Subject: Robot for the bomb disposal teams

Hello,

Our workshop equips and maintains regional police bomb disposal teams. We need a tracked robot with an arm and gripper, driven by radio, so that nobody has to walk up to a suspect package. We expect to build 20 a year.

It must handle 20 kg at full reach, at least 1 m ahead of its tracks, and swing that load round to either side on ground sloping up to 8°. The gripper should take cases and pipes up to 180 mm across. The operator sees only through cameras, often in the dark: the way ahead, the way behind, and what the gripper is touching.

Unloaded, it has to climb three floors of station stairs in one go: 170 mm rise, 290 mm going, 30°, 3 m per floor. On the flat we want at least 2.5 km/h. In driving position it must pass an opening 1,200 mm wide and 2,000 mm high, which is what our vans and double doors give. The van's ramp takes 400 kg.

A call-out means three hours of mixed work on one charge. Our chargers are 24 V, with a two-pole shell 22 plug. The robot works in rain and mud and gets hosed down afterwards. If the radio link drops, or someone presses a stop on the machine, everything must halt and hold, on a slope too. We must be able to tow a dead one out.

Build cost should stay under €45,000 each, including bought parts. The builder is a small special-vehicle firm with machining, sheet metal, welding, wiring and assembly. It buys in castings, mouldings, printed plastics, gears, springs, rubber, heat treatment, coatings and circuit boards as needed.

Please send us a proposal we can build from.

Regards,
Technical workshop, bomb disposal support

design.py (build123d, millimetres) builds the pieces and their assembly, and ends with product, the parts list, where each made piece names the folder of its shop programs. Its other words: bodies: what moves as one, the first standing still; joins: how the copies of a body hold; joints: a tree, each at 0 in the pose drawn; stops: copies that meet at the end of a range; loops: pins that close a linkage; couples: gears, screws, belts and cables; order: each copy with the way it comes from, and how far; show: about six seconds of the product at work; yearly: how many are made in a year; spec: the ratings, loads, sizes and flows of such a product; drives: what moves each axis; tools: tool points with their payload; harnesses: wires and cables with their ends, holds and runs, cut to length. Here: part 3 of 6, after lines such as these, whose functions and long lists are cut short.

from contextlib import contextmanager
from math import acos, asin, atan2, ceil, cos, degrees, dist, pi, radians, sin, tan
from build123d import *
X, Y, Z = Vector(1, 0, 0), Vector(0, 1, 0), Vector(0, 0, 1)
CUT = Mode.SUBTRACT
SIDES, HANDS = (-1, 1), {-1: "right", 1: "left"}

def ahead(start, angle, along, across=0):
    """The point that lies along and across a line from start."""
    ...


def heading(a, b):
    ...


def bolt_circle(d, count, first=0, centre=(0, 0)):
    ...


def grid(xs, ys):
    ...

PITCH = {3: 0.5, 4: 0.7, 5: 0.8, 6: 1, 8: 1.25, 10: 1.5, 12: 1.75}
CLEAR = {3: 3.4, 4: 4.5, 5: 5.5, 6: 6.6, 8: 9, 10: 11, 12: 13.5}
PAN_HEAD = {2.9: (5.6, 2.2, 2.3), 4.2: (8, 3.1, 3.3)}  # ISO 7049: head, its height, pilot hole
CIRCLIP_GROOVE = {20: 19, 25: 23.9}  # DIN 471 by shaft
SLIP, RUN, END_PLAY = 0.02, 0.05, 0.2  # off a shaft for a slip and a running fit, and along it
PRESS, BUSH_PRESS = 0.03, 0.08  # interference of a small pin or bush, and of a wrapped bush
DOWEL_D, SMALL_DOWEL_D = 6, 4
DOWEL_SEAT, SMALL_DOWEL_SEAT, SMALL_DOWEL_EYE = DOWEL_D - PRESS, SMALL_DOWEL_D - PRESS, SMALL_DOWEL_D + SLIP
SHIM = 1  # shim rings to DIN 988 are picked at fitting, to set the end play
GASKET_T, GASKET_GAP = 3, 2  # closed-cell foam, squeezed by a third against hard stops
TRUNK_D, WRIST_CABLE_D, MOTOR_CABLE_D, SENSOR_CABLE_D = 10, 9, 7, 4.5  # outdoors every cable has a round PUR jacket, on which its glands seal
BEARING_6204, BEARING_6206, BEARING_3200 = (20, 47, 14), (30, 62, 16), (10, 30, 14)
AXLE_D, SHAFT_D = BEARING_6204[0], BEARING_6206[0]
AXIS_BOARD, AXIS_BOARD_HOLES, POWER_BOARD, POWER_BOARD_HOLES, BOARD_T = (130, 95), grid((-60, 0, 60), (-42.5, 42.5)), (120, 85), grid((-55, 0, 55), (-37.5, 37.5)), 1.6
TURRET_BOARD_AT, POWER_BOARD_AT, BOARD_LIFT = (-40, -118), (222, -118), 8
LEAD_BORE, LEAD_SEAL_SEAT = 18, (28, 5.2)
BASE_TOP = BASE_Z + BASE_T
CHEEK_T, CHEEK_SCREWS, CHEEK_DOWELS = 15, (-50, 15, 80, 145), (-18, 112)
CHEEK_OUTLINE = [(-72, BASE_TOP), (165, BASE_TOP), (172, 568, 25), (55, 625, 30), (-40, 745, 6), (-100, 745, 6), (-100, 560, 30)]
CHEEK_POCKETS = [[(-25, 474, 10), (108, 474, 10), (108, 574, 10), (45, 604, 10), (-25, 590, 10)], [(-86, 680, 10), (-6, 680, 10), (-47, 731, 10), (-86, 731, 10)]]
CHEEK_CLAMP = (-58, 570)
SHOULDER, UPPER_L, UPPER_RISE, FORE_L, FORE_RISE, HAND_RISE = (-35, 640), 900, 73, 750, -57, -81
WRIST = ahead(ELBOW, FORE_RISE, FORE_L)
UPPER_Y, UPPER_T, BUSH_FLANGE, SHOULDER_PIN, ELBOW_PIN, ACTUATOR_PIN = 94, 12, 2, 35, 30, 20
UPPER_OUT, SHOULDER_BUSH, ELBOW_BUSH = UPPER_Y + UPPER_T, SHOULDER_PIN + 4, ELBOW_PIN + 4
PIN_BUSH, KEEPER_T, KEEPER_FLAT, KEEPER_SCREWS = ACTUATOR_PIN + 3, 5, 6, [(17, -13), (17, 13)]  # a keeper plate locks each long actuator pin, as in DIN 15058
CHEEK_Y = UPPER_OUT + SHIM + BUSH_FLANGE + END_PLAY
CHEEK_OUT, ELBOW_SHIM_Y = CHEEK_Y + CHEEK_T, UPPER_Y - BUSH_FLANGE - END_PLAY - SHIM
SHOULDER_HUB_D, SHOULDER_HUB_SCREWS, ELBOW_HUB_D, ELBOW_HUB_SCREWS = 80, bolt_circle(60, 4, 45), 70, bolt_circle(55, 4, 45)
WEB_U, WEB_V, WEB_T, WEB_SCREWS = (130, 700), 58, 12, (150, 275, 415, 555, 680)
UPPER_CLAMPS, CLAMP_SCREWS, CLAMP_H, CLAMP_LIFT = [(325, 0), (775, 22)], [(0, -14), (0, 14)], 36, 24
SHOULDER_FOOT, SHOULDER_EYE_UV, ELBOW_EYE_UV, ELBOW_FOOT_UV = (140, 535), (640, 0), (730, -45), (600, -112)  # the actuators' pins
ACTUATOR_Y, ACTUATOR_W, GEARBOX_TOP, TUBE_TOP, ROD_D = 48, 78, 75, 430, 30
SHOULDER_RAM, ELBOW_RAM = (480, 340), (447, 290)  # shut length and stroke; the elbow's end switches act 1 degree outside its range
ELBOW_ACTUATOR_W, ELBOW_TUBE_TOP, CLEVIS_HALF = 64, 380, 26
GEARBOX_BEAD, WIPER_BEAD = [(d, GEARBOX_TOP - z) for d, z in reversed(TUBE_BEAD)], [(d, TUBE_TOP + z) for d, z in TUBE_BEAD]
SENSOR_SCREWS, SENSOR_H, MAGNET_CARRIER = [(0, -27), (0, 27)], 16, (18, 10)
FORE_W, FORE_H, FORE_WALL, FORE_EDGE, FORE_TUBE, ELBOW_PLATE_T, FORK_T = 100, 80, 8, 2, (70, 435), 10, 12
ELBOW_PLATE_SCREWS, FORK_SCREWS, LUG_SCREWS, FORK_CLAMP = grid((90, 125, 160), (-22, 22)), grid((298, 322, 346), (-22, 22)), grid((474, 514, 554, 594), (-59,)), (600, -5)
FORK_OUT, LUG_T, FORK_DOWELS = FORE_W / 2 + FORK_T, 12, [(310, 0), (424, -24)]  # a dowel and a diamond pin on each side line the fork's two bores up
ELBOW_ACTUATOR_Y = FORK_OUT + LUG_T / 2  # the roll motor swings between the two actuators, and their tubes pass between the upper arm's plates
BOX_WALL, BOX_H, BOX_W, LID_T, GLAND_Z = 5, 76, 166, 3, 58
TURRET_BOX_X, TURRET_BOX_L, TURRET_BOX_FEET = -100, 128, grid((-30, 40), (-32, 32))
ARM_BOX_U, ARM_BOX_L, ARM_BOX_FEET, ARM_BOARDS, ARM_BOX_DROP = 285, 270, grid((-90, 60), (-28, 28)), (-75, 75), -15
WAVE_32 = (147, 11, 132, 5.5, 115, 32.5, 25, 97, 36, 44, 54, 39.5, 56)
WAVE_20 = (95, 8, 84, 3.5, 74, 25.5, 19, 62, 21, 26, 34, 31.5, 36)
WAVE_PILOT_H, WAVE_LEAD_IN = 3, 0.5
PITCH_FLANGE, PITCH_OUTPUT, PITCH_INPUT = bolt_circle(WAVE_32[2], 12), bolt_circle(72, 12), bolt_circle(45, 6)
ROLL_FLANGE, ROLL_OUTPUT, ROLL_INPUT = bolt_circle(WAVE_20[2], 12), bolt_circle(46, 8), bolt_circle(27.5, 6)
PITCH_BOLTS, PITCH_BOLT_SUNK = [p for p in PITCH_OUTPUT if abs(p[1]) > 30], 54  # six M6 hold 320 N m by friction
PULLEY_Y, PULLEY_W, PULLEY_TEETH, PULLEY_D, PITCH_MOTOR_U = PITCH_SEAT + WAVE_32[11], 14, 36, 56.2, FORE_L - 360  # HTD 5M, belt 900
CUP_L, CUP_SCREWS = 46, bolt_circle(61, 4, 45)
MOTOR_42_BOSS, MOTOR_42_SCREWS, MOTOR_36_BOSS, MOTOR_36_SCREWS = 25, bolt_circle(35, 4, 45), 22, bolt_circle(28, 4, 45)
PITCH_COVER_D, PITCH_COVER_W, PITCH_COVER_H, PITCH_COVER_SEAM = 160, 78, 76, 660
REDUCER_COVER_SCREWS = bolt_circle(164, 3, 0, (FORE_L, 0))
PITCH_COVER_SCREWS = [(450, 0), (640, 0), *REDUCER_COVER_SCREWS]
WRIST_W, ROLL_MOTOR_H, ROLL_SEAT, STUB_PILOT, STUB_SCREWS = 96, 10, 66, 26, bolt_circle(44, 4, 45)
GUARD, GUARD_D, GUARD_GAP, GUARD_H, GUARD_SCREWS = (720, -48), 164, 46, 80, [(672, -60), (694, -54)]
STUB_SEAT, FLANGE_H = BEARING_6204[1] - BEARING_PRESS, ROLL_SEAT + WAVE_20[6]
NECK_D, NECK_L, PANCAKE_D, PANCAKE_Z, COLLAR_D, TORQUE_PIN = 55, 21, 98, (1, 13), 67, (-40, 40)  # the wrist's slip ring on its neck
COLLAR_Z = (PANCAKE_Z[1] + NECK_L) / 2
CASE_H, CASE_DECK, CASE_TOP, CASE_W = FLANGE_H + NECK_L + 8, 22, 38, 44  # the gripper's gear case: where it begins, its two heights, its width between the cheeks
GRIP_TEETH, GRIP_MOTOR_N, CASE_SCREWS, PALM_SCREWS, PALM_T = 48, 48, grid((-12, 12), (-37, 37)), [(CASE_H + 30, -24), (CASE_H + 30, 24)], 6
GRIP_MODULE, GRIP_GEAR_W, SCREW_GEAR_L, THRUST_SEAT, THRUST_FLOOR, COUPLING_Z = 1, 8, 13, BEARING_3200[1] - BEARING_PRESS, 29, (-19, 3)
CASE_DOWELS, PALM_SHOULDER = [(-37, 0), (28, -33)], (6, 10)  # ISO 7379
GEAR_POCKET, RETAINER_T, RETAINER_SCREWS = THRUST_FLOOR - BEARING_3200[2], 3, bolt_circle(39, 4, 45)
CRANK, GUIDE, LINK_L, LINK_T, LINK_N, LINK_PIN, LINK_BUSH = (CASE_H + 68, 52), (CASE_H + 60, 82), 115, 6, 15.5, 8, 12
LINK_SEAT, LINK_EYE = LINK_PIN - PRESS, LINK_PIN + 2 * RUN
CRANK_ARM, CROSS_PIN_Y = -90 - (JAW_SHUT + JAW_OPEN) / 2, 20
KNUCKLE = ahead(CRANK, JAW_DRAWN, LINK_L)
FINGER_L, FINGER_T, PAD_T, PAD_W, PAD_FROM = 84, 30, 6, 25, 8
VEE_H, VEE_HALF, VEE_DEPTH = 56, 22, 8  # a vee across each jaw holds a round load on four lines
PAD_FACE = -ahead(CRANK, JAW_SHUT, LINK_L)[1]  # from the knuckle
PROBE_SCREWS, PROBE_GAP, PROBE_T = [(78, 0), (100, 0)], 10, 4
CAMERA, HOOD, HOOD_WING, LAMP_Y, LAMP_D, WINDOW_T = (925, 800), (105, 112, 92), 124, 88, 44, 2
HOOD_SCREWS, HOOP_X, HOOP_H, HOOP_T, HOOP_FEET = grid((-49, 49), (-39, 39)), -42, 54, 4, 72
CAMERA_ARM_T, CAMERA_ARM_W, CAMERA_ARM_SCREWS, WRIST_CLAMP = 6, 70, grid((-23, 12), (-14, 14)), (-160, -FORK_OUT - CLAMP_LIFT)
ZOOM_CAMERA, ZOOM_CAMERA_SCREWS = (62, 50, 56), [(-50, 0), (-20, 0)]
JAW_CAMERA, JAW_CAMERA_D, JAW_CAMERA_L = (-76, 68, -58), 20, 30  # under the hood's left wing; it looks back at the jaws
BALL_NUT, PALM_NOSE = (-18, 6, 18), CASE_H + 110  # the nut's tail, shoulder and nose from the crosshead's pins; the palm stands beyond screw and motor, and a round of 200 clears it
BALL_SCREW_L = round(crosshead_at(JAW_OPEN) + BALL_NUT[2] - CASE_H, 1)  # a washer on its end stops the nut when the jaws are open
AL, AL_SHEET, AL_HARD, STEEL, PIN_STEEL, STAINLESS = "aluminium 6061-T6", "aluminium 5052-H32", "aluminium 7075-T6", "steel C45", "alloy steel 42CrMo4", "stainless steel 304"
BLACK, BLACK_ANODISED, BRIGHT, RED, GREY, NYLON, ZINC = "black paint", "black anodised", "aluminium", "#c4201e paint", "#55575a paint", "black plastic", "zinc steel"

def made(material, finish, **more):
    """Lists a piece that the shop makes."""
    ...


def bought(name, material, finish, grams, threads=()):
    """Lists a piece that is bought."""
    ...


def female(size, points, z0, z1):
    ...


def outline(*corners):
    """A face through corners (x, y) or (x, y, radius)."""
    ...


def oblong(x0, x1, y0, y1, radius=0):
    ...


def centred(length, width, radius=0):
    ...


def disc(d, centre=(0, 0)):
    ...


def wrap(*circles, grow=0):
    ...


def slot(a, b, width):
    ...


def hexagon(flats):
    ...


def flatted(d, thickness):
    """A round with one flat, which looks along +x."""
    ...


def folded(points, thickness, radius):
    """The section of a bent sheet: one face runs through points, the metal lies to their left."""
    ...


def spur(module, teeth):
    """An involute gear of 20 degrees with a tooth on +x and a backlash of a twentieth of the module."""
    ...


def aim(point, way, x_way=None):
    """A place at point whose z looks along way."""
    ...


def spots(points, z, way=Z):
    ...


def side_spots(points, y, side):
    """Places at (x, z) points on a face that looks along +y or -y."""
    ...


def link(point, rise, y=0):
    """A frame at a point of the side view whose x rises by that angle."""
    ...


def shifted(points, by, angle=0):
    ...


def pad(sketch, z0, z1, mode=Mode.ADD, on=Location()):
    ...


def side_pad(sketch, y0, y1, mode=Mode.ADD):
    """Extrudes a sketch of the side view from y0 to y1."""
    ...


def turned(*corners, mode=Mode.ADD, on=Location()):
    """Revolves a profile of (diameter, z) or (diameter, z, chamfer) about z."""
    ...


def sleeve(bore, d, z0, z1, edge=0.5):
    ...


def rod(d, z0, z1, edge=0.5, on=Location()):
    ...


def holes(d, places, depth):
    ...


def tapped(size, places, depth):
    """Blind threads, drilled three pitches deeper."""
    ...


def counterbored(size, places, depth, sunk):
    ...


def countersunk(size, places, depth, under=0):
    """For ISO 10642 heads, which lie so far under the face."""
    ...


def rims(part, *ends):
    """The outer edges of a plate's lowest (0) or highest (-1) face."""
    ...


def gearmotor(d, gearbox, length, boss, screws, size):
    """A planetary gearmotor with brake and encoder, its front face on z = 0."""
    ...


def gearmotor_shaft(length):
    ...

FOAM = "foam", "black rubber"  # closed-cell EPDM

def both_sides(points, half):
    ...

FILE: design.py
def cheek():
    """Its outer face is the upper one."""
    pad(outline(*CHEEK_OUTLINE), 0, CHEEK_T)
    pad([outline(*pocket) for pocket in CHEEK_POCKETS], CHEEK_T - 5, CHEEK_T, CUT)
    holes(SHOULDER_BUSH, spots([SHOULDER], CHEEK_T), CHEEK_T)
    holes(PIN_BUSH, spots([SHOULDER_FOOT], CHEEK_T), CHEEK_T)
    tapped(8, side_spots([(x, CHEEK_T / 2) for x in CHEEK_SCREWS], BASE_TOP, -1), 24)
    holes(DOWEL_D, side_spots([(x, CHEEK_T / 2) for x in CHEEK_DOWELS], BASE_TOP, -1), 14)


@made(AL, BRIGHT)
def make_right_cheek():
    with BuildPart() as plate:
        cheek()
        holes(5, spots(shifted(CLAMP_SCREWS, CHEEK_CLAMP, 90), CHEEK_T), CHEEK_T)
    return plate.part


@made(AL, BRIGHT)
def make_left_cheek():
    with BuildPart() as plate:
        cheek()
        holes(4, spots(shifted(SENSOR_SCREWS, SHOULDER, 90), CHEEK_T), CHEEK_T)
        holes(5, spots(shifted(KEEPER_SCREWS, SHOULDER_FOOT, -90), CHEEK_T), CHEEK_T)
        mirror(about=Plane.XY.offset(CHEEK_T / 2), mode=Mode.REPLACE)
    return plate.part


# ================================================================ Arm
def flanged_bush(bore, length):
    """The flange's back lies on z = 0 and the barrel runs up from it."""
    with BuildPart() as bush:
        turned((bore, -BUSH_FLANGE, 0.5), (bore + 12, -BUSH_FLANGE), (bore + 12, 0), (bore + 4 + BUSH_PRESS, 0), (bore + 4 + BUSH_PRESS, length, 0.6), (bore, length, 0.4))
    return bush.part


@bought("flanged bush 35 x 39 x 16, PTFE-lined bronze", "bronze", "bronze", 40)
def make_shoulder_bush():
    return flanged_bush(SHOULDER_PIN, 14)


@bought("flanged bush 30 x 34 x 14, PTFE-lined bronze", "bronze", "bronze", 31)
def make_elbow_bush():
    return flanged_bush(ELBOW_PIN, 12)


def pin_bush(length):
    with BuildPart() as bush:
        sleeve(ACTUATOR_PIN + RUN, PIN_BUSH + BUSH_PRESS, 0, length, 0.4)
    return bush.part


@bought("wrapped bush 20 x 23 x 15, PTFE-lined bronze", "bronze", "bronze", 12)
def make_cheek_bush():
    return pin_bush(CHEEK_T)


@bought("wrapped bush 20 x 23 x 12, PTFE-lined bronze", "bronze", "bronze", 10)
def make_plate_bush():
    return pin_bush(UPPER_T)


def pivot_pin(d, half):
    """A screw across its middle locks it to the hub; its left end carries the angle sensor's magnet."""
    with BuildPart() as pin:
        rod(d - RUN, -half, half, 1)
        holes(MAGNET_CARRIER[0], spots([(0, 0)], half), MAGNET_CARRIER[1])
        tapped(8, [aim((d / 2, 0, 0), X)], 16)
    return pin.part


@made(PIN_STEEL, ZINC)
def make_shoulder_pin():
    return pivot_pin(SHOULDER_PIN, CHEEK_OUT)


@made(PIN_STEEL, ZINC)
def make_elbow_pin():
    return pivot_pin(ELBOW_PIN, UPPER_OUT)


def pivot_hub(bore, d, half, size, screws):
    with BuildPart() as hub:
        sleeve(bore, d, -half, half, 1)
        tapped(size, spots(screws, half) + spots(screws, -half, -Z), 2.75 * size)
        counterbored(8, [aim((d / 2, 0, 0), X)], d / 2, 5)
    return hub.part


@made(AL, BRIGHT)
def make_shoulder_hub():
    return pivot_hub(SHOULDER_PIN, SHOULDER_HUB_D, UPPER_Y, 8, SHOULDER_HUB_SCREWS)


@made(AL, BRIGHT)
def make_elbow_hub():
    return pivot_hub(ELBOW_PIN, ELBOW_HUB_D, FORE_W / 2, 6, ELBOW_HUB_SCREWS)


@made(AL, BRIGHT)
def make_magnet_carrier():
    """Keeps the steel pin 6 mm from the magnet, whose field it would short."""
    d, length = MAGNET_CARRIER
    with BuildPart() as carrier:
        rod(d - RUN, -length, 0)
        holes(6.1, spots([(0, 0)], 0), 3)
    return carrier.part


@bought("MAGNET 6x3", "NdFeB", "nickel", 0.6)
def make_sensor_magnet():
    with BuildPart() as magnet:  # magnetised across its diameter
        pad(disc(6), 0, 3)
    return magnet.part


@bought("absolute magnetic angle sensor 5 V, 14 bit, IP67, with its cable", "PBT", NYLON, 55)
def make_angle_sensor():
    with BuildPart() as sensor:
        turned((0, 1.5), (42, 1.5), (42, 0), (64, 0), (64, 6, 1), (44, 6), (44, SENSOR_H, 1), (0, SENSOR_H))
        holes(CLEAR[4], spots(SENSOR_SCREWS, 6), 6)
    return sensor.part

def upper_arm_plate():
    """Its outer face is the upper one."""
    pad(wrap((0, 0, 60), (330, -4, 82), (UPPER_L, 0, 80), (330, 4, 82)), 0, UPPER_T)
    pad([outline((115, -48, 12), (295, -62, 12), (295, 40, 12), (115, 40, 12)), oblong(358, 600, -62, 40, 12), oblong(672, 750, -12, 40, 12), oblong(800, 858, -60, 60, 12)], UPPER_T - 5, UPPER_T, CUT)
    holes(SHOULDER_PIN, spots([(0, 0)], UPPER_T), UPPER_T)
    holes(ELBOW_BUSH, spots([(UPPER_L, 0)], UPPER_T), UPPER_T)
    holes(PIN_BUSH, spots([SHOULDER_EYE_UV, ELBOW_EYE_UV], UPPER_T), UPPER_T)
    countersunk(8, spots(SHOULDER_HUB_SCREWS, UPPER_T), UPPER_T)
    countersunk(6, spots([(u, WEB_V - WEB_T / 2) for u in WEB_SCREWS], UPPER_T), UPPER_T)


@made(AL, BRIGHT)
def make_right_upper_arm_plate():
    with BuildPart() as plate:
        upper_arm_plate()
        holes(5, spots([p for clamp in UPPER_CLAMPS for p in shifted(CLAMP_SCREWS, clamp)], UPPER_T), UPPER_T)
    return plate.part


@made(AL, BRIGHT)
def make_left_upper_arm_plate():
    with BuildPart() as plate:
        upper_arm_plate()
        holes(4, spots(shifted(SENSOR_SCREWS, (UPPER_L, 0), 45), UPPER_T), UPPER_T)
        holes(5, spots([p for eye in (SHOULDER_EYE_UV, ELBOW_EYE_UV) for p in shifted(KEEPER_SCREWS, eye, -90)], UPPER_T), UPPER_T)
        mirror(about=Plane.XY.offset(UPPER_T / 2), mode=Mode.REPLACE)
    return plate.part


@made(AL, BLACK_ANODISED)
def make_upper_arm_web():
    with BuildPart() as web:
        pad(oblong(*WEB_U, -UPPER_Y, UPPER_Y, 3), 0, WEB_T)
        pad([oblong(u + 25, u + 100, -60, 60, 20) for u in WEB_SCREWS[:-1]], 4, WEB_T, CUT)
        for side in SIDES:
            tapped(6, side_spots([(u, WEB_T / 2) for u in WEB_SCREWS], side * UPPER_Y, side), 16)
    return web.part


SHOULDER_DRIVE = "electric linear actuator 24 V 8 A, worm and ball screw, 6000 N, 20 mm/s, stroke 340, with bushed eyes, brake, end switches and Hall encoder"
ELBOW_DRIVE = "electric linear actuator 24 V 8 A, worm and ball screw, 6000 N, 20 mm/s, stroke 290, 64 wide, rear clevis, with bushed eyes, brake, end switches and Hall encoder"


def actuator_drive(width, motor_x, motor_d):
    """The rod runs along z from the pin at the origin; the motor lies at +x."""
    d, far = motor_d, motor_x + width / 2
    with BuildPart() as gearbox:
        side_pad(outline((-32, -14), (-14, -32), (far / 2, -32), (far, 42), (far, GEARBOX_TOP), (-32, GEARBOX_TOP)), -width / 2, width / 2)
        chamfer([edge for face in gearbox.faces().filter_by(Axis.Y) for edge in face.edges()], 4)
        turned((0, GEARBOX_TOP), (d - 12, GEARBOX_TOP), (d - 12, 82), (d, 82, 1), (d, 262), (d - 3, 262), (d - 3, 264), (d, 264), (d, 280, 3), (0, 280), on=Pos(motor_x, 0))
        holes(ACTUATOR_PIN, side_spots([(0, 0)], width / 2, 1), width)
        holes(ROD_D + 0.2, spots([(0, 0)], GEARBOX_TOP), GEARBOX_TOP - 30)
    return gearbox.part


def actuator_rod(shut):
    with BuildPart() as ram:
        rod(ROD_D, 30 - shut, -18, 1)
        side_pad(wrap((0, 0, 20), (0, -8, 17)), -ROD_D / 2 - 1, ROD_D / 2 + 1)
        holes(ACTUATOR_PIN, side_spots([(0, 0)], ROD_D, 1), 2 * ROD_D)
    return ram.part


@bought(SHOULDER_DRIVE, "aluminium and steel", BLACK, 3700)
def make_shoulder_actuator():
    drive = actuator_drive(ACTUATOR_W, 66, 80)
    with BuildPart() as actuator:
        add(drive)
        turned(*GEARBOX_BEAD, (ROD_D + 0.2, GEARBOX_TOP), mode=CUT)
    return actuator.part


@bought(SHOULDER_DRIVE, "aluminium", BRIGHT, 900)
def make_shoulder_actuator_tube():
    with BuildPart() as tube:
        turned(*GEARBOX_BEAD, (48, GEARBOX_TOP), (48, TUBE_TOP), *WIPER_BEAD)
    return tube.part


@bought(SHOULDER_DRIVE, "PA6", NYLON, 60)
def make_shoulder_actuator_wiper():
    with BuildPart() as cap:
        pad(centred(56, 84, 12) - disc(ROD_D + 0.1), TUBE_TOP, TUBE_TOP + 20)
        turned((ROD_D + 0.2, TUBE_TOP), *WIPER_BEAD, mode=CUT)
    return cap.part


@bought(SHOULDER_DRIVE, "stainless steel", "chrome", 1150)
def make_shoulder_actuator_rod():
    return actuator_rod(SHOULDER_RAM[0])


@bought(ELBOW_DRIVE, "aluminium and steel", BLACK, 4500)
def make_elbow_actuator():
    drive, top = actuator_drive(ELBOW_ACTUATOR_W, 59, ELBOW_ACTUATOR_W), ELBOW_TUBE_TOP
    with BuildPart() as actuator:
        add(drive)
        turned((ROD_D + 0.2, GEARBOX_TOP), (48, GEARBOX_TOP), (48, top), (45, top), (45, top + 2), (48, top + 2), (48, top + 20, 3), (ROD_D + 0.2, top + 20))
        side_pad(oblong(-33, 25, -33, 25), -LUG_T / 2 - END_PLAY, LUG_T / 2 + END_PLAY, CUT)
        holes(32, both_sides([(0, 0)], ELBOW_ACTUATOR_W / 2), ELBOW_ACTUATOR_W / 2 - CLEVIS_HALF)
    return actuator.part


@bought(ELBOW_DRIVE, "stainless steel", "chrome", 1150)
def make_elbow_actuator_rod():
    return actuator_rod(ELBOW_RAM[0])


def actuator_pin(face):
    """The keeper lies in a slot across its left end, so that it turns only in the actuators' own bushes."""
    with BuildPart() as pin:
        rod(ACTUATOR_PIN - RUN, -face - 2, face + KEEPER_T + 6, 1)
        pad(oblong(KEEPER_FLAT, ACTUATOR_PIN, -ACTUATOR_PIN, ACTUATOR_PIN), face - END_PLAY, face + KEEPER_T + END_PLAY, CUT)
    return pin.part


@made(PIN_STEEL, ZINC)
def make_turret_pin():
    return actuator_pin(CHEEK_OUT)


@made(PIN_STEEL, ZINC)
def make_rod_pin():
    return actuator_pin(UPPER_OUT)


@made(STAINLESS, "stainless steel")
def make_pin_keeper():
    with BuildPart() as keeper:
        pad(oblong(KEEPER_FLAT + END_PLAY, 27, -22, 22, 3), 0, KEEPER_T)
        holes(CLEAR[5], spots(KEEPER_SCREWS, KEEPER_T), KEEPER_T)
    return keeper.part


@made(PIN_STEEL, ZINC)
def make_lug_pin():
    """Circlip grooves to DIN 471 begin one shim outside each face of the clevis."""
    d, groove, half = ACTUATOR_PIN - RUN, CIRCLIP_GROOVE[ACTUATOR_PIN], CLEVIS_HALF + SHIM
    end = [(d, half), (groove, half), (groove, half + 1.3), (d, half + 1.3), (d, half + 5, 1), (0, half + 5)]
    with BuildPart() as pin:
        turned(*end, *((d, -z, *edge) for d, z, *edge in reversed(end)))
    return pin.part


def pin_spacer(z0, z1):
    with BuildPart() as spacer:
        sleeve(ACTUATOR_PIN + 0.2, 30, z0, z1)
    return spacer.part


FOOT_HALF, EYE_HALF = ACTUATOR_W / 2 + END_PLAY, ROD_D / 2 + 1 + END_PLAY


@made(AL, BRIGHT)
def make_outer_foot_spacer():
    return pin_spacer(ACTUATOR_Y + FOOT_HALF, CHEEK_Y)


@made(AL, BRIGHT)
def make_middle_foot_spacer():
    return pin_spacer(FOOT_HALF - ACTUATOR_Y, ACTUATOR_Y - FOOT_HALF)


@made(AL, BRIGHT)
def make_outer_eye_spacer():
    return pin_spacer(ACTUATOR_Y + EYE_HALF, UPPER_Y)


@made(AL, BRIGHT)
def make_middle_eye_spacer():
    return pin_spacer(EYE_HALF - ACTUATOR_Y, ACTUATOR_Y - EYE_HALF)


@made(AL, BRIGHT)
def make_long_eye_spacer():
    return pin_spacer(EYE_HALF - ELBOW_ACTUATOR_Y, ELBOW_ACTUATOR_Y - EYE_HALF)


@made(AL, BRIGHT)
def make_short_eye_spacer():
    return pin_spacer(ELBOW_ACTUATOR_Y + EYE_HALF, UPPER_Y)


@made(AL, BLACK_ANODISED)
def make_forearm_tube():
    with BuildPart() as tube:
        pad(centred(FORE_W, FORE_H, FORE_EDGE) - centred(FORE_W - 2 * FORE_WALL, FORE_H - 2 * FORE_WALL), *FORE_TUBE, on=Plane.YZ.location)
        holes(6, both_sides(ELBOW_PLATE_SCREWS, FORE_W / 2), FORE_WALL)
        holes(8, both_sides(FORK_SCREWS, FORE_W / 2), FORE_WALL)
        holes(DOWEL_SEAT, both_sides(FORK_DOWELS, FORE_W / 2), FORE_WALL)
        holes(5, spots(shifted(ARM_BOX_FEET, (ARM_BOX_U, 0)), FORE_H / 2), FORE_WALL)
        holes(22, spots([(ARM_BOX_U + ARM_BOX_DROP, 0)], FORE_H / 2), FORE_WALL)
        holes(44, side_spots([(PITCH_MOTOR_U, 0)], FORE_W / 2, 1), FORE_WALL)
    return tube.part


@made("PA12", NYLON)
def make_forearm_cap():
    """Bedded in sealant, it shuts an end of the tube."""
    plug = [size - 2 * FORE_WALL - 0.4 for size in (FORE_W, FORE_H)]
    with BuildPart() as end_cap:
        pad(centred(*plug, 0.5), -8, 0)
        chamfer(rims(end_cap, 0), 0.4)
        pad(centred(plug[0] - 6, plug[1] - 6, 3), -8, 0, CUT)
        pad(centred(FORE_W - 2, FORE_H - 2, FORE_EDGE), 0, 3)
    return end_cap.part


@made(AL, BRIGHT)
def make_elbow_plate():
    with BuildPart() as plate:
        pad(wrap((0, 0, 62), (165, -25, 15), (165, 25, 15)) - oblong(ARM_BOX_U - ARM_BOX_L / 2 - 5, 200, FORE_H / 2, 70), 0, ELBOW_PLATE_T)
        holes(ELBOW_PIN, spots([(0, 0)], ELBOW_PLATE_T), ELBOW_PLATE_T)
        holes(CLEAR[6], spots(ELBOW_HUB_SCREWS + ELBOW_PLATE_SCREWS, ELBOW_PLATE_T), ELBOW_PLATE_T)
    return plate.part


@made(AL, BRIGHT)
def make_elbow_spacer():
    with BuildPart() as spacer:
        sleeve(ELBOW_PIN + 0.2, 42, FORE_W / 2 + ELBOW_PLATE_T, ELBOW_SHIM_Y)
    return spacer.part


@made(AL, BLACK_ANODISED)
def make_actuator_lug():
    """It stands so far up the forearm that the open jaws roll past the actuator."""
    (u, v), rear, front = ELBOW_FOOT_UV, LUG_SCREWS[0][0] - 14, LUG_SCREWS[-1][0] + 14
    with BuildPart() as lug:
        pad(outline((rear, -74, 6), (rear, -44, 6), (front, -44, 6), (u + 23, v - 22, 19), (u - 21, v - 22, 20), (u - 21, -74, 8)), 0, LUG_T)
        holes(PIN_BUSH, spots([ELBOW_FOOT_UV], LUG_T), LUG_T)
        holes(CLEAR[8], spots(LUG_SCREWS, LUG_T), LUG_T)
    return lug.part


# ---------------------------------------------------------------- Drive boxes on the turret and the forearm
def lid_screws(length):
    further = (15,) if length == TURRET_BOX_L else (15, length / 2 - 7)  # on the turret they stand clear of the shoulder's hub
    return grid((7 - length / 2, *further), (7 - BOX_W / 2, BOX_W / 2 - 7))


def board_place(x):
    """An axis board lies across its box: a single one with its motor sockets forward, a pair with them to the rear."""
    return Pos(x, 0, BOX_WALL + BOARD_LIFT) * Rot(0, 0, 90 if x else -90)


TURRET_GLANDS = {  # place and cable of each gland
    "right": (aim((TURRET_BOX_L / 2, -ACTUATOR_Y, GLAND_Z), X), MOTOR_CABLE_D),
    "left": (aim((TURRET_BOX_L / 2, ACTUATOR_Y, GLAND_Z), X), MOTOR_CABLE_D),
    "trunk": (aim((-36, -BOX_W / 2, GLAND_Z), -Y), TRUNK_D),
    "sensor": (aim((-27, BOX_W / 2, GLAND_Z), Y), SENSOR_CABLE_D)}
ARM_GLANDS = {
    "trunk": (aim((-ARM_BOX_L / 2, -55, GLAND_Z), -X), TRUNK_D),
    "sensor": (aim((-85, BOX_W / 2, GLAND_Z), Y), SENSOR_CABLE_D),
    "wrist": (aim((ARM_BOX_L / 2, -55, GLAND_Z), X), WRIST_CABLE_D),
    "right": (aim((ARM_BOX_DROP, -66, 0), -Z), MOTOR_CABLE_D),
    "left": (aim((ARM_BOX_DROP, 66, 0), -Z), MOTOR_CABLE_D)}


def drive_box(length, boards, feet, glands):
    bosses = [p for x in boards for p in shifted(AXIS_BOARD_HOLES, (x, 0), -90)]
    pad(centred(length, BOX_W, 8), 0, BOX_H)
    pad(centred(length - 2 * BOX_WALL, BOX_W - 2 * BOX_WALL, 4), BOX_WALL, BOX_H, CUT)
    pad([disc(13, p) for p in lid_screws(length)], BOX_WALL, BOX_H)
    pad([disc(7.5, p) for p in lid_screws(length)], BOX_H, BOX_H + GASKET_GAP)  # stops for the gasket
    pad([disc(7, p) for p in bosses], BOX_WALL, BOX_WALL + BOARD_LIFT)
    holes(PAN_HEAD[4.2][2], spots(lid_screws(length), BOX_H + GASKET_GAP), 12)
    holes(PAN_HEAD[2.9][2], spots(bosses, BOX_WALL + BOARD_LIFT), 10)
    holes(CLEAR[5], spots(feet, BOX_WALL), BOX_WALL)
    holes(16.4, [place for place, _ in glands.values()], BOX_WALL)


def box_gasket(length):
    with BuildPart() as gasket:
        pad(centred(length, BOX_W, 8) - centred(length - 2 * BOX_WALL, BOX_W - 2 * BOX_WALL, 4), 0, GASKET_T)
        pad([disc(13, p) for p in lid_screws(length)], 0, GASKET_T)
        holes(8.5, spots(lid_screws(length), GASKET_T), GASKET_T)
    return gasket.part


@made(*FOAM)
def make_turret_box_gasket():
    return box_gasket(TURRET_BOX_L)


@made(*FOAM)
def make_forearm_box_gasket():
    return box_gasket(ARM_BOX_L)


def box_lid(length):
    with BuildPart() as lid:
        pad(centred(length, BOX_W, 8), 0, LID_T)
        holes(CLEAR[4], spots(lid_screws(length), LID_T), LID_T)
    return lid.part


@made("PA12", NYLON)
def make_turret_box():
    with BuildPart() as box:
        drive_box(TURRET_BOX_L, [0], TURRET_BOX_FEET, TURRET_GLANDS)
        wall, axis = TURRET_BOX_L / 2 - BOX_WALL, -TURRET_BOX_X
        side_pad(outline((wall, 0), (axis + 22, 0), (axis + 22, BOX_H - 4, 30), (wall, BOX_H - 4)), -26, 26)  # a porch, in which the slip ring's lead comes up dry
        side_pad(outline((wall, BOX_WALL), (axis + 17, BOX_WALL), (axis + 17, BOX_H - 9, 25), (wall, BOX_H - 9)), -21, 21, CUT)
        holes(LEAD_BORE, spots([(axis, 0)], BOX_WALL), BOX_WALL)
    return box.part


@made("PA12", NYLON)
def make_forearm_box():
    with BuildPart() as box:
        drive_box(ARM_BOX_L, ARM_BOARDS, ARM_BOX_FEET, ARM_GLANDS)
        holes(16, spots([(ARM_BOX_DROP, 0)], BOX_WALL), BOX_WALL)
    return box.part


@made(AL_SHEET, BLACK)
def make_turret_box_lid():
    return box_lid(TURRET_BOX_L)


@made(AL_SHEET, BLACK)
def make_forearm_box_lid():
    return box_lid(ARM_BOX_L)


# ================================================================ Wrist
def fork_plate(head):
    pad(outline((286, 39, 10), (286, -39, 10), (385, -39, 60), (455, -75, 20), (680, -75, 20), (FORE_L, -39), (FORE_L, 39)), 0, FORK_T)
    pad(disc(head, (FORE_L, 0)), 0, FORK_T)
    holes(CLEAR[8], spots(FORK_SCREWS, FORK_T), FORK_T)
    holes(8, spots(LUG_SCREWS, FORK_T), FORK_T)
    holes(DOWEL_D, spots(FORK_DOWELS, FORK_T), FORK_T)


@made(AL, BLACK_ANODISED)
def make_right_fork_plate():
    with BuildPart() as plate:
        fork_plate(84)
        holes(STUB_PILOT, spots([(FORE_L, 0)], FORK_T), FORK_T)
        holes(5, spots(shifted(STUB_SCREWS, (FORE_L, 0)) + shifted(CLAMP_SCREWS, FORK_CLAMP) + GUARD_SCREWS, FORK_T), FORK_T)
    return plate.part


@made(AL, BLACK_ANODISED)
def make_left_fork_plate():
    with BuildPart() as plate:
        fork_plate(PITCH_COVER_D)
        pad([disc(16, p) for p in REDUCER_COVER_SCREWS], 0, FORK_T)
        holes(WAVE_32[4], spots([(FORE_L, 0)], FORK_T), FORK_T)
        holes(44, spots([(PITCH_MOTOR_U, 0)], FORK_T), FORK_T)
        holes(5, spots(shifted(PITCH_FLANGE, (FORE_L, 0)), FORK_T), FORK_T)
        holes(4, spots(shifted(CUP_SCREWS, (PITCH_MOTOR_U, 0)) + PITCH_COVER_SCREWS, FORK_T), FORK_T)
    return plate.part


def wave_housing(sizes):
    flange, thickness, circle, hole, body, depth, height, output, _, shaft, *_ = sizes
    with BuildPart() as housing:
        turned((shaft + 0.2, -depth), (body - RUN, -depth, 0.8), (body - RUN, 0), (flange, 0), (flange, thickness), (body - RUN, thickness), (body - RUN, height - 1, 0.8),
               (output + 0.2, height - 1), (output + 0.2, 2), (shaft + 0.2, 2))
        holes(hole, spots(bolt_circle(circle, 12), thickness), thickness)
    return housing.part


def wave_output(sizes, size, screws):
    height, output, _, shaft, _, _, pilot = sizes[6:]
    with BuildPart() as ring:
        sleeve(shaft + 0.9, output, 2.2, height)
        holes(pilot, spots([(0, 0)], height), WAVE_PILOT_H + 0.5)
        holes(size, spots(screws, height), 1.5 * size)
    return ring.part


def wave_input(sizes, size, screws):
    depth, height, _, bore, shaft, end, low, _ = sizes[5:]
    with BuildPart() as tube:
        turned((bore, -low), (end, -low), (end, -depth - 0.2), (shaft, -depth - 0.2), (shaft, height - WAVE_PILOT_H - 1, 0.5), (bore, height - WAVE_PILOT_H - 1))
        holes(size, spots(screws, -low, -Z), 5)
    return tube.part


PITCH_UNIT = "hollow-shaft strain wave reducer size 32 with centring recess 56 and 12 x M6 in its output, 100 to 1, 137 N m, bore 36"
ROLL_UNIT = "hollow-shaft strain wave reducer size 20 with centring recess 36 and 8 x M4 in its output, 80 to 1, 34 N m, bore 21"


@bought(PITCH_UNIT, "alloy steel", "grey steel", 3060)
def make_pitch_reducer():
    return wave_housing(WAVE_32)


@bought(PITCH_UNIT, "bearing steel", "bright steel", 900, female(6, PITCH_OUTPUT, 25, 16))
def make_pitch_output():
    return wave_output(WAVE_32, 6, PITCH_OUTPUT)


@bought(PITCH_UNIT, "alloy steel", "bright steel", 400, female(4, PITCH_INPUT, -39.5, -34.5))
def make_pitch_input():
    return wave_input(WAVE_32, 4, PITCH_INPUT)


@bought(ROLL_UNIT, "alloy steel", "bright steel", 938)
def make_roll_reducer():
    return wave_housing(WAVE_20)


@bought(ROLL_UNIT, "bearing steel", "bright steel", 276, female(4, ROLL_OUTPUT, 19, 13))
def make_roll_output():
    return wave_output(WAVE_20, 4, ROLL_OUTPUT)


@bought(ROLL_UNIT, "alloy steel", "bright steel", 120, female(3, ROLL_INPUT, -31.5, -26.5))
def make_roll_input():
    return wave_input(WAVE_20, 3, ROLL_INPUT)


PITCH_DRIVE = "planetary gear motor 42 mm, 24 V 2.8 A, 120 rpm, 2.7 N m, IP65, with multi-turn absolute SSI encoder and spring brake"
ROLL_DRIVE = "planetary gear motor 66 mm, 24 V 2.5 A, 375 rpm, 1.1 N m, IP65, with multi-turn absolute SSI encoder and spring brake"
GRIP_DRIVE = "right-angle planetary gear motor 36 mm, 24 V 1.5 A, 60 rpm, 3.3 N m, IP65, with encoder, spring brake and M12 socket"
PITCH_MOTOR_L, ROLL_GEARHEAD_L, ROLL_MOTOR_D, ROLL_MOTOR_L = 142, 95, 66, 315
GRIP_MOTOR_D, GRIP_GEARHEAD_L, GRIP_MOTOR_L = 36, 40, 82
GRIP_SOCKET = aim((0, -48, 4 - GRIP_GEARHEAD_L), Z)


@bought(PITCH_DRIVE, "steel", ZINC, 800, female(3, MOTOR_42_SCREWS, 0, -8))
def make_pitch_motor():
    return gearmotor(42, 50, PITCH_MOTOR_L, MOTOR_42_BOSS - RUN, MOTOR_42_SCREWS, 3)


@bought(PITCH_DRIVE, "steel", "steel", 12)
def make_pitch_motor_shaft():
    return gearmotor_shaft(24)


@bought(ROLL_DRIVE, "steel", ZINC, 600, female(3, MOTOR_42_SCREWS, 0, -8))
def make_roll_gearhead():
    stages = gearmotor(42, 70, ROLL_GEARHEAD_L, MOTOR_42_BOSS - RUN, MOTOR_42_SCREWS, 3)
    with BuildPart() as head:
        add(stages)
        for seam in (-62, -74, -86):
            pad(disc(44) - disc(39), seam - 1.5, seam, CUT)
    return head.part


@bought(ROLL_DRIVE, "steel and copper", "#3c3c44 paint", 1900)
def make_roll_motor():
    d, seam = ROLL_MOTOR_D, 45 - ROLL_MOTOR_L
    with BuildPart() as motor:
        turned((0, -ROLL_MOTOR_L), (d, -ROLL_MOTOR_L, 8), (d, seam), (d - 3, seam), (d - 3, seam + 2), (d, seam + 2), (d, -ROLL_GEARHEAD_L, 3), (0, -ROLL_GEARHEAD_L))
    return motor.part


@bought(ROLL_DRIVE, "steel", "steel", 11)
def make_roll_motor_shaft():
    return gearmotor_shaft(20)


@bought(GRIP_DRIVE, "steel", ZINC, 640, female(3, MOTOR_36_SCREWS, 0, -8))
def make_grip_motor():
    """Behind its bevel stage the motor lies across the hand, under the palm's nose and out of the grasp."""
    d = GRIP_MOTOR_D
    head = gearmotor(d, GRIP_GEARHEAD_L - 4, GRIP_GEARHEAD_L + 4, MOTOR_36_BOSS - RUN, MOTOR_36_SCREWS, 3)
    with BuildPart() as motor:
        add(head)
        pad(centred(d - 1, d, 5), -GRIP_GEARHEAD_L - d, -GRIP_GEARHEAD_L)
        rod(d - 2, 0, d / 2 + GRIP_MOTOR_L, 1.5, aim((0, 0, -GRIP_GEARHEAD_L - d / 2), -Y))
        rod(12, -8, 0, on=GRIP_SOCKET)
    return motor.part


@bought(GRIP_DRIVE, "steel", "steel", 11)
def make_grip_motor_shaft():
    return gearmotor_shaft(20)


@made(AL, BRIGHT)
def make_pitch_motor_cup():
    with BuildPart() as cup:
        turned((43, 0, 0.5), (70, 0, 0.5), (70, 5), (51, 5), (51, CUP_L, 0.5), (MOTOR_42_BOSS, CUP_L), (MOTOR_42_BOSS, CUP_L - 4), (43, CUP_L - 4))
        holes(CLEAR[5], spots(CUP_SCREWS, 5), 5)  # wide, to tension the belt
        holes(CLEAR[3], spots(MOTOR_42_SCREWS, CUP_L), 4)
    return cup.part


def pulley():
    pad(disc(PULLEY_D), 0, PULLEY_W)
    pad([disc(3.2, p) for p in bolt_circle(PULLEY_D - 1, PULLEY_TEETH)], 1.5, PULLEY_W - 1.5, CUT)
    for z in (0, PULLEY_W - 1.5):
        pad(disc(PULLEY_D + 6), z, z + 1.5)


@bought("timing pulley HTD 5M, 36 teeth, for 9 mm belt, bore 8 with flat", "aluminium", BRIGHT, 90)
def make_motor_pulley():
    with BuildPart() as wheel:
        pulley()
        pad(MOTOR_BORE, 0, PULLEY_W, CUT)
    return wheel.part


@bought("timing pulley HTD 5M, 36 teeth, for 9 mm belt, bore 36 with six holes", "aluminium", BRIGHT, 55)
def make_reducer_pulley():
    with BuildPart() as wheel:
        pulley()
        holes(WAVE_32[8], spots([(0, 0)], PULLEY_W), PULLEY_W)
        holes(CLEAR[4], spots(PITCH_INPUT, PULLEY_W), PULLEY_W)
    return wheel.part


@bought("timing belt HTD 5M, 9 wide, 900 long", "rubber CR", "black rubber", 32)
def make_pitch_belt():
    wheels = [(u, 0, PULLEY_D / 2) for u in (PITCH_MOTOR_U, FORE_L)]
    with BuildPart() as belt:
        pad(wrap(*wheels, grow=1.7) - wrap(*wheels), -4.5, 4.5)  # without its teeth
    return belt.part


def pitch_cover(keep):
    plan = lambda inset: slot((PITCH_MOTOR_U, 0), (FORE_L, 0), PITCH_COVER_W - 2 * inset) + disc(PITCH_COVER_D - 2 * inset, (FORE_L, 0))
    with BuildPart() as cover:
        pad(plan(0), 0, PITCH_COVER_H)
        chamfer(rims(cover, -1), 8)
        pad(plan(3), 0, PITCH_COVER_H - 9, CUT)
        pad(plan(9), 0, PITCH_COVER_H - 3, CUT)
        pad([disc(15, p) for p in PITCH_COVER_SCREWS], 0, PITCH_COVER_H - 2)
        counterbored(4, spots(PITCH_COVER_SCREWS, PITCH_COVER_H), PITCH_COVER_H, PITCH_COVER_H - 10)
        split(bisect_by=Plane.YZ.offset(PITCH_COVER_SEAM), keep=keep)
    return cover.part


@made("PA12", NYLON)
def make_belt_cover():
    return pitch_cover(Keep.BOTTOM)


@made("PA12", NYLON)
def make_reducer_cover():
    return pitch_cover(Keep.TOP)


@made("PA12", NYLON)
def make_wrist_guard():
    """A faceted shell on the fork's right side; the wrist's cable loops behind it."""
    plan = lambda inset: outline(*bolt_circle(GUARD_D - 2 * inset, 8, 22.5 - FORE_RISE, GUARD))
    with BuildPart() as guard:
        pad(plan(0), GUARD_GAP, GUARD_H)
        chamfer(rims(guard, -1), 16)
        pad(plan(4), GUARD_GAP, GUARD_H - 17, CUT)
        pad(plan(19), GUARD_GAP, GUARD_H - 4, CUT)
        pad(slot(*GUARD_SCREWS, 20), 0, GUARD_H - 3)
        counterbored(5, spots(GUARD_SCREWS, GUARD_H), GUARD_H, GUARD_H - 10)
    return guard.part


ALONG_HAND = aim((0, 0, 0), X, Z)  # z along the hand, x to its front


@made(AL_HARD, BRIGHT)
def make_wrist_housing():
    half = WRIST_W / 2
    with BuildPart() as housing:
        side_pad(outline((-46, -26), (-26, -half), (ROLL_SEAT, -half), (ROLL_SEAT, half), (-30, half), (-46, 26)), -half, half)
        turned((0, -46), (44, -46), (44, ROLL_MOTOR_H), (MOTOR_42_BOSS, ROLL_MOTOR_H), (MOTOR_42_BOSS, ROLL_MOTOR_H + 5), (44, ROLL_MOTOR_H + 5), (44, 40), (WAVE_20[4], 40),
               (WAVE_20[4], ROLL_SEAT), (0, ROLL_SEAT), mode=CUT, on=ALONG_HAND)
        holes(CLEAR[3], [ALONG_HAND * p for p in spots(MOTOR_42_SCREWS, ROLL_MOTOR_H + 5)], 5)
        tapped(3, [ALONG_HAND * p for p in spots(ROLL_FLANGE, ROLL_SEAT)], 8)
        holes(SMALL_DOWEL_SEAT, [ALONG_HAND * p for p in spots([TORQUE_PIN], ROLL_SEAT)], 11)
        rod(WAVE_32[12] - SLIP, -1, WAVE_PILOT_H, WAVE_LEAD_IN, on=aim((0, half, 0), Y))
        counterbored(6, side_spots(PITCH_BOLTS, -half, -1), WRIST_W, PITCH_BOLT_SUNK)
        holes(STUB_SEAT, side_spots([(0, 0)], -half, -1), BEARING_6204[2])
        holes(41, side_spots([(0, 0)], -half, -1), BEARING_6204[2] + 2)
        tapped(5, spots(CAMERA_ARM_SCREWS, half), 8)
    return housing.part


@made(STAINLESS, "stainless steel")
def make_stub_axle():
    shoulder = FORK_OUT - WRIST_W / 2
    with BuildPart() as axle:
        turned((0, -5), (56, -5, 1), (56, 0), (STUB_PILOT - RUN, 0), (STUB_PILOT - RUN, shoulder, 0.3), (AXLE_D - SLIP, shoulder), (AXLE_D - SLIP, shoulder + BEARING_6204[2], 1), (0, shoulder + BEARING_6204[2]))
        holes(CLEAR[5], spots(STUB_SCREWS, 0), 5)
    return axle.part


MOTOR_BORE, SCREW_GEAR_BORE = flatted(8 + RUN, 7 + RUN), flatted(10 + RUN, 9 + RUN)


@made(STAINLESS, "stainless steel")
def make_roll_coupling():
    """Its flange lies under z = 0, against the reducer's input; the motor's shaft slides into it."""
    low, high = COUPLING_Z
    with BuildPart() as coupling:
        turned((0, low), (18, low, 0.5), (18, -4), (34, -4), (34, 0), (WAVE_20[8] - RUN, 0), (WAVE_20[8] - RUN, high, 0.5), (0, high))
        pad(MOTOR_BORE, low, high, CUT)
        holes(CLEAR[3], spots(ROLL_INPUT, 0), 4)
    return coupling.part


PANCAKE = "enclosed flat slip ring 55 x 98 x 20, 8 ways, 3 A, IP65, with its bearing and leads"
COLLAR_SCREWS = [Rot(0, 0, turn) * aim((COLLAR_D / 2, 0, COLLAR_Z), X) for turn in (90, 180)]


@bought(PANCAKE, "aluminium and PBT", BRIGHT, 90)
def make_wrist_ring_stator():
    """It rides on its rotor; a pin in its fork keeps it from turning."""
    (low, high), bore, d, reach = PANCAKE_Z, NECK_D + 6.1, PANCAKE_D, dist((0, 0), TORQUE_PIN)
    with BuildPart() as stator:
        turned((bore, low), (d, low, 1), (d, high, 1), (bore, high), (bore, high - 4.9), (d - 5, high - 4.9), (d - 5, low + 4.9), (bore, low + 4.9))
        fork = oblong(d / 2 - 2, reach + 4, -6, 6, 1) - slot((reach - 1, 0), (reach + 6, 0), SMALL_DOWEL_D + 0.1)
        pad(fork, low, low + 6, on=Rot(0, 0, heading((0, 0), TORQUE_PIN)))
    return stator.part


@bought(PANCAKE, "aluminium and PBT", BRIGHT, 60, [
    {"male": False, "d": 4, "pitch": PITCH[4], "from": list(place.position), "to": list((place * Pos(0, 0, (NECK_D - COLLAR_D) / 2)).position)} for place in COLLAR_SCREWS])
def make_wrist_ring_rotor():
    """Its platter has four tracks on each face."""
    (low, high), bore, hub, d = PANCAKE_Z, NECK_D + RUN, NECK_D + 6, PANCAKE_D - 6
    with BuildPart() as rotor:
        turned((bore, low), (hub, low), (hub, low + 5), (d, low + 5), (d, high - 5), (hub, high - 5), (hub, high + 0.5), (COLLAR_D, high + 0.5), (COLLAR_D, NECK_L), (bore, NECK_L, 0.5))
        holes(4, COLLAR_SCREWS, 7)
    return rotor.part


# ================================================================ Gripper
CASE_PLAN = [(0, 0, 46), (GRIP_MOTOR_N, 0, 31)]


@made(AL_HARD, BRIGHT)
def make_gripper_flange():
    top = CASE_H - FLANGE_H
    with BuildPart() as flange:
        rod(WAVE_20[12] - SLIP, -WAVE_PILOT_H, 1, WAVE_LEAD_IN)
        pad(disc(NECK_D), 0, NECK_L)
        pad(wrap(*CASE_PLAN), NECK_L, top)
        holes(28, spots([(0, 0)], top), NECK_L)
        counterbored(4, spots(ROLL_OUTPUT, top), top, 4.5)
        holes(5, spots(CASE_SCREWS, top), top - NECK_L)
        holes(SMALL_DOWEL_SEAT, spots(CASE_DOWELS, top), top - NECK_L)
    return flange.part


@made(AL_HARD, BRIGHT)
def make_gripper_case():
    motor = (GRIP_MOTOR_N, 0)
    with BuildPart() as case:
        pad(wrap(*CASE_PLAN), 0, CASE_DECK)
        pad(centred(CASE_W, 60, 3), CASE_DECK, CASE_TOP)
        pad(slot((0, 0), motor, GRIP_TEETH + 6), 0, GEAR_POCKET, CUT)
        tapped(4, spots(RETAINER_SCREWS, GEAR_POCKET, -Z), 9)
        holes(THRUST_SEAT, spots([(0, 0)], 0, -Z), THRUST_FLOOR)
        holes(26, spots([(0, 0)], CASE_TOP), CASE_TOP)
        holes(MOTOR_36_BOSS, spots([motor], CASE_DECK), CASE_DECK)
        holes(36, spots([motor], 0, -Z), CASE_DECK - 5)
        holes(CLEAR[3], spots(shifted(MOTOR_36_SCREWS, motor), CASE_DECK), 5)
        holes(CLEAR[5], spots(CASE_SCREWS, CASE_DECK), CASE_DECK)
        holes(SMALL_DOWEL_EYE, spots(CASE_DOWELS, CASE_DECK), CASE_DECK)
        flanks = [aim((side * CASE_W / 2, y, h - CASE_H), X * side) for side in SIDES for h, y in PALM_SCREWS]
        tapped(5, flanks, 15)
        holes(PALM_SHOULDER[0], flanks, PALM_SHOULDER[1] - PALM_T + 0.5)
    return case.part


@bought("shoulder screw ISO 7379 6 x 10, M5", "steel", "blackened steel", 6, [{"male": True, "d": 5, "pitch": PITCH[5], "from": [0, 0, -10], "to": [0, 0, -19.5]}])
def make_palm_screw():
    """Its fitted shank carries the ball screw's thrust."""
    d, length = PALM_SHOULDER[0] - SLIP, PALM_SHOULDER[1]
    with BuildPart() as screw:
        turned((0, -length - 9.5), (5, -length - 9.5, 0.5), (5, -length), (d, -length), (d, 0), (10, 0), (10, 4.5, 0.5), (0, 4.5))
        pad(hexagon(3), 2, 4.5, CUT)
    return screw.part


@made(STAINLESS, "stainless steel")
def make_bearing_retainer():
    """Takes the screw's thrust when the jaws prise something open."""
    with BuildPart() as plate:
        pad(disc(52) - disc(26), 0, RETAINER_T)
        countersunk(4, spots(RETAINER_SCREWS, RETAINER_T), RETAINER_T)
    return plate.part

@made(PIN_STEEL, "blackened steel")
def make_grip_motor_gear():
    with BuildPart() as gear:
        pad(spur(GRIP_MODULE, GRIP_TEETH) - MOTOR_BORE, 0, GRIP_GEAR_W)
    return gear.part


@made(PIN_STEEL, "blackened steel")
def make_grip_screw_gear():
    with BuildPart() as gear:
        pad(spur(GRIP_MODULE, GRIP_TEETH), 0, GRIP_GEAR_W)
        turned((0, GRIP_GEAR_W), (17.6, GRIP_GEAR_W), (16, GRIP_GEAR_W + 0.8), (16, SCREW_GEAR_L), (0, SCREW_GEAR_L))
        pad(SCREW_GEAR_BORE, 0, SCREW_GEAR_L, CUT)
    return gear.part


BALL_SCREW = "stainless ball screw 12 x 4 with nose-threaded nut and two wipers, end machined"


@bought(BALL_SCREW, "stainless steel 440C", "bright steel", 90, female(5, [(0, 0)], 2.5, 15) + female(5, [(0, 0)], BALL_SCREW_L, BALL_SCREW_L - 12))
def make_ball_screw():
    with BuildPart() as screw:
        turned((0, 15), (5, 15), (5, 2.5), (10 - SLIP, 2.5, 0.5), (10 - SLIP, THRUST_FLOOR), (15, THRUST_FLOOR), (15, THRUST_FLOOR + 3), (12, THRUST_FLOOR + 3), (12, BALL_SCREW_L, 0.5), (0, BALL_SCREW_L))
        pad(oblong(4 - SLIP, 6, -5, 5), 0, 15, CUT)
        holes(5, spots([(0, 0)], BALL_SCREW_L), 12)
    return screw.part


@bought(BALL_SCREW, "stainless steel 440C", "bright steel", 80, [{"male": True, "d": 20, "pitch": 1, "from": [0, 0, BALL_NUT[1]], "to": [0, 0, BALL_NUT[2]]}])
def make_ball_nut():
    tail, shoulder, nose = BALL_NUT
    with BuildPart() as nut:
        turned((12.1, tail), (25, tail, 1), (25, shoulder), (20, shoulder), (20, nose, 0.5), (12.1, nose))
    return nut.part


@made(STAINLESS, "stainless steel")
def make_crosshead():
    top = BALL_NUT[2] - 1
    with BuildPart() as head:
        pad(centred(FINGER_T, 56, 3), -8, top)
        pad(disc(25.5), -8, BALL_NUT[1], CUT)
        holes(20, spots([(0, 0)], top), top)  # M20 x 1
        holes(LINK_SEAT, [aim((FINGER_T / 2, side * CROSS_PIN_Y, 0), X) for side in SIDES], FINGER_T)
    return head.part


@made(AL_HARD, BRIGHT)
def make_palm_plate():
    half = [(CASE_H + CASE_DECK + 1, 34, 3), (GUIDE[0] - 12, GUIDE[1] + 13, 10), (GUIDE[0] + 11, GUIDE[1] + 13, 10), (CRANK[0] + 15, CRANK[1] - 9, 20), (PALM_NOSE, 20, 8)]
    with BuildPart() as plate:
        pad(outline(*half, *((h, -y, r) for h, y, r in reversed(half))), 0, PALM_T)
        holes(LINK_SEAT, spots([(h, side * y) for h, y in (CRANK, GUIDE) for side in SIDES], PALM_T), PALM_T)
        holes(PALM_SHOULDER[0], spots(PALM_SCREWS, PALM_T), PALM_T)
    return plate.part


def link_bar():
    pad(wrap((0, 0, 11), (LINK_L, 0, 9)), 0, LINK_T)


def link_holes():
    holes(LINK_BUSH, spots([(0, 0)], LINK_T), LINK_T)
    holes(LINK_EYE, spots([(LINK_L, 0)], LINK_T), LINK_T)


@made("stainless steel 420", "stainless steel")
def make_bell_crank():
    """Its fork is hardened: the crosshead's pin bears on it with 1,240 N."""
    on_arm = lambda along, across=0: ahead((0, 0), CRANK_ARM, along, across)
    with BuildPart() as crank:
        link_bar()
        pad(outline(on_arm(0, -10), (*on_arm(41, -9), 2), (*on_arm(41, 9), 2), (*on_arm(15, 10), 6), (34, -8), (20, 0)), 0, LINK_T)
        pad(slot(on_arm(31), on_arm(50), LINK_PIN + 0.3), 0, LINK_T, CUT)
        link_holes()
        holes(4, spots(PROBE_SCREWS, LINK_T), LINK_T)  # tool threads
    return crank.part


@made(STAINLESS, "stainless steel")
def make_guide_link():
    with BuildPart() as bar:
        link_bar()
        link_holes()
    return bar.part


@made("phosphor bronze", "bronze")
def make_link_bush():
    """Pressed into a pair of links, which it holds apart."""
    end, seat, bore = LINK_N + LINK_T + 0.3, LINK_BUSH + PRESS, LINK_PIN + RUN
    with BuildPart() as bush:
        turned((bore, -end), (seat, -end, 0.3), (seat, -LINK_N), (15, -LINK_N), (15, LINK_N), (seat, LINK_N), (seat, end, 0.3), (bore, end))
    return bush.part


GUIDE_KNUCKLE = (GUIDE[0] - CRANK[0], GUIDE[1] - CRANK[1])


def jaw_face(y):
    """From the heel of the vee to the tip."""
    return [(VEE_H - VEE_HALF, y), (VEE_H, y + VEE_DEPTH, 10), (VEE_H + VEE_HALF, y), (FINGER_L, y)]


@made(AL_HARD, BRIGHT)
def make_finger():
    """The crank's pin is the origin."""
    face = PAD_FACE + PAD_T
    with BuildPart() as finger:
        pad(outline((-8, face, 6), *jaw_face(face), (FINGER_L, face + 11, 3), (52, 20, 30), (-2, 43, 10), (-22, 38, 9)), -FINGER_T / 2, FINGER_T / 2)
        pad(outline((11, 3, 5.5), (60, 3, 5.5), (11, 28, 5.5)), -FINGER_T / 2, FINGER_T / 2, CUT)
        holes(LINK_SEAT, spots([(0, 0), GUIDE_KNUCKLE], FINGER_T / 2), FINGER_T)
    return finger.part


@made("rubber NBR", "black rubber")
def make_jaw_pad():
    with BuildPart() as jaw:
        pad(outline((PAD_FROM, PAD_FACE), *jaw_face(PAD_FACE), *reversed(jaw_face(PAD_FACE + PAD_T)), (PAD_FROM, PAD_FACE + PAD_T)), 0, PAD_W)
        pad([disc(3, (VEE_H + h, PAD_FACE + VEE_DEPTH * max(0, 1 - abs(h) / VEE_HALF))) for h in (-42, -35, -28, -15, -8, 8, 15)], 0, PAD_W, CUT)
    return jaw.part


@made(AL_HARD, "#7a2a1e paint")
def make_probe():
    """A pointed blade for lifting flaps and wires. It rides on the right crank, so its heel stays by the palm when the jaws open."""
    with BuildPart() as probe:
        pad(outline((20, -2, 5), (120, -12, 10), (210, -6, 1.5), (210, -1, 1.5), (26, 44, 8), (15, 36, 5)), 0, PROBE_T)
        holes(CLEAR[4], spots(PROBE_SCREWS, PROBE_T), PROBE_T)
    return probe.part


# ---------------------------------------------------------------- Wrist camera (x forward from the hood's front face)
HOOD_FACE = aim((0, 0, 0), X)
HOOD_TOP = HOOD[2] / 2
CAMERA_FEET = grid((-92, -72), (-14, 14))


def from_camera(h, n):
    """A point of the hand's side view, seen from the hood's front."""
    x, z = ahead(WRIST, HAND_RISE, h, n)
    return (x - CAMERA[0], z - CAMERA[1])


@made(AL_SHEET, BLACK)
def make_camera_arm():
    start = from_camera(-32, WRIST_W / 2)
    knee = (start[0] + (HOOD_TOP - start[1]) / tan(radians(HAND_RISE)), HOOD_TOP)
    top = HOOD_TOP + CAMERA_ARM_T
    with BuildPart() as arm:
        side_pad(folded([start, knee, (-62, HOOD_TOP)], CAMERA_ARM_T, 9), -CAMERA_ARM_W / 2, CAMERA_ARM_W / 2)
        pad(oblong(WRIST_CLAMP[0] - 16, WRIST_CLAMP[0] + 16, WRIST_CLAMP[1] - 24, 0, 6), HOOD_TOP, top)
        holes(5, spots(shifted(CLAMP_SCREWS, WRIST_CLAMP), top), CAMERA_ARM_T)
        holes(CLEAR[4], spots(CAMERA_FEET, top), CAMERA_ARM_T)
        hand = link(from_camera(0, 0), HAND_RISE)
        holes(CLEAR[5], [hand * p for p in spots(CAMERA_ARM_SCREWS, WRIST_W / 2 + CAMERA_ARM_T)], CAMERA_ARM_T)
    return arm.part


CAMERA_ENTRY = aim((-67, WRIST_CLAMP[1], 7), -X)
CAMERA_SOCKETS = {"bus": ("JST PH 6", aim((-54, -ZOOM_CAMERA[1] / 2, 6), -Y, Z)), **{side: ("JST PH 2", aim((-44, side * ZOOM_CAMERA[1] / 2, -11), Y * side)) for side in SIDES},
                  "jaws": ("JST PH 4", aim((-54, ZOOM_CAMERA[1] / 2, 6), Y, Z))}
VEE_X, VEE_Z = from_camera(KNUCKLE[0] + VEE_H, 0)
JAW_SIGHT = (Vector(VEE_X, 0, VEE_Z) - JAW_CAMERA).normalized()
JAW_CAMERA_PLACE = aim(JAW_CAMERA, JAW_SIGHT, JAW_SIGHT.cross(Z))


@made("PA12", NYLON)
def make_camera_hood():
    depth, width, height = HOOD
    wing = [(92, -HOOD_TOP), (HOOD_WING, -18), (HOOD_WING, 34), (112, HOOD_TOP)]
    with BuildPart() as hood:
        pad(centred(width, height, 5), -depth, 0, on=HOOD_FACE)
        pad(outline(*wing, *((-y, z) for y, z in reversed(wing))), -66, -10, on=HOOD_FACE)
        rod(JAW_CAMERA_D + 7, -JAW_CAMERA_L - 4, 0, 1, JAW_CAMERA_PLACE)
        holes(JAW_CAMERA_D + 0.4, [JAW_CAMERA_PLACE], JAW_CAMERA_L)
        holes(13, [JAW_CAMERA_PLACE], 58)
        pad(centred(width - 24, height - 24, 4), 4 - depth, 0, CUT, HOOD_FACE)
        pad(centred(width - 19, height - 19, 4), -WINDOW_T, 0, CUT, HOOD_FACE)  # rebate for the window
        pad(slot((-LAMP_Y, 0), (LAMP_Y, 0), LAMP_D - 6), -62, -32, CUT, HOOD_FACE)  # way for the leads
        holes(LAMP_D + 0.4, [HOOD_FACE * p for p in spots([(-LAMP_Y, 0), (LAMP_Y, 0)], -10)], 22)
        pad(disc(24), -2, 0, on=CAMERA_ENTRY)
        holes(16, [CAMERA_ENTRY], 5)
        holes(PAN_HEAD[2.9][2], [HOOD_FACE * p for p in spots(HOOD_SCREWS, 0)], 12)
        holes(PAN_HEAD[4.2][2], spots(CAMERA_FEET + [(HOOP_X, side * HOOP_FEET) for side in SIDES], HOOD_TOP), 10.5)
        counterbored(4, spots(ZOOM_CAMERA_SCREWS, -HOOD_TOP, -Z), 12, 5)
    return hood.part
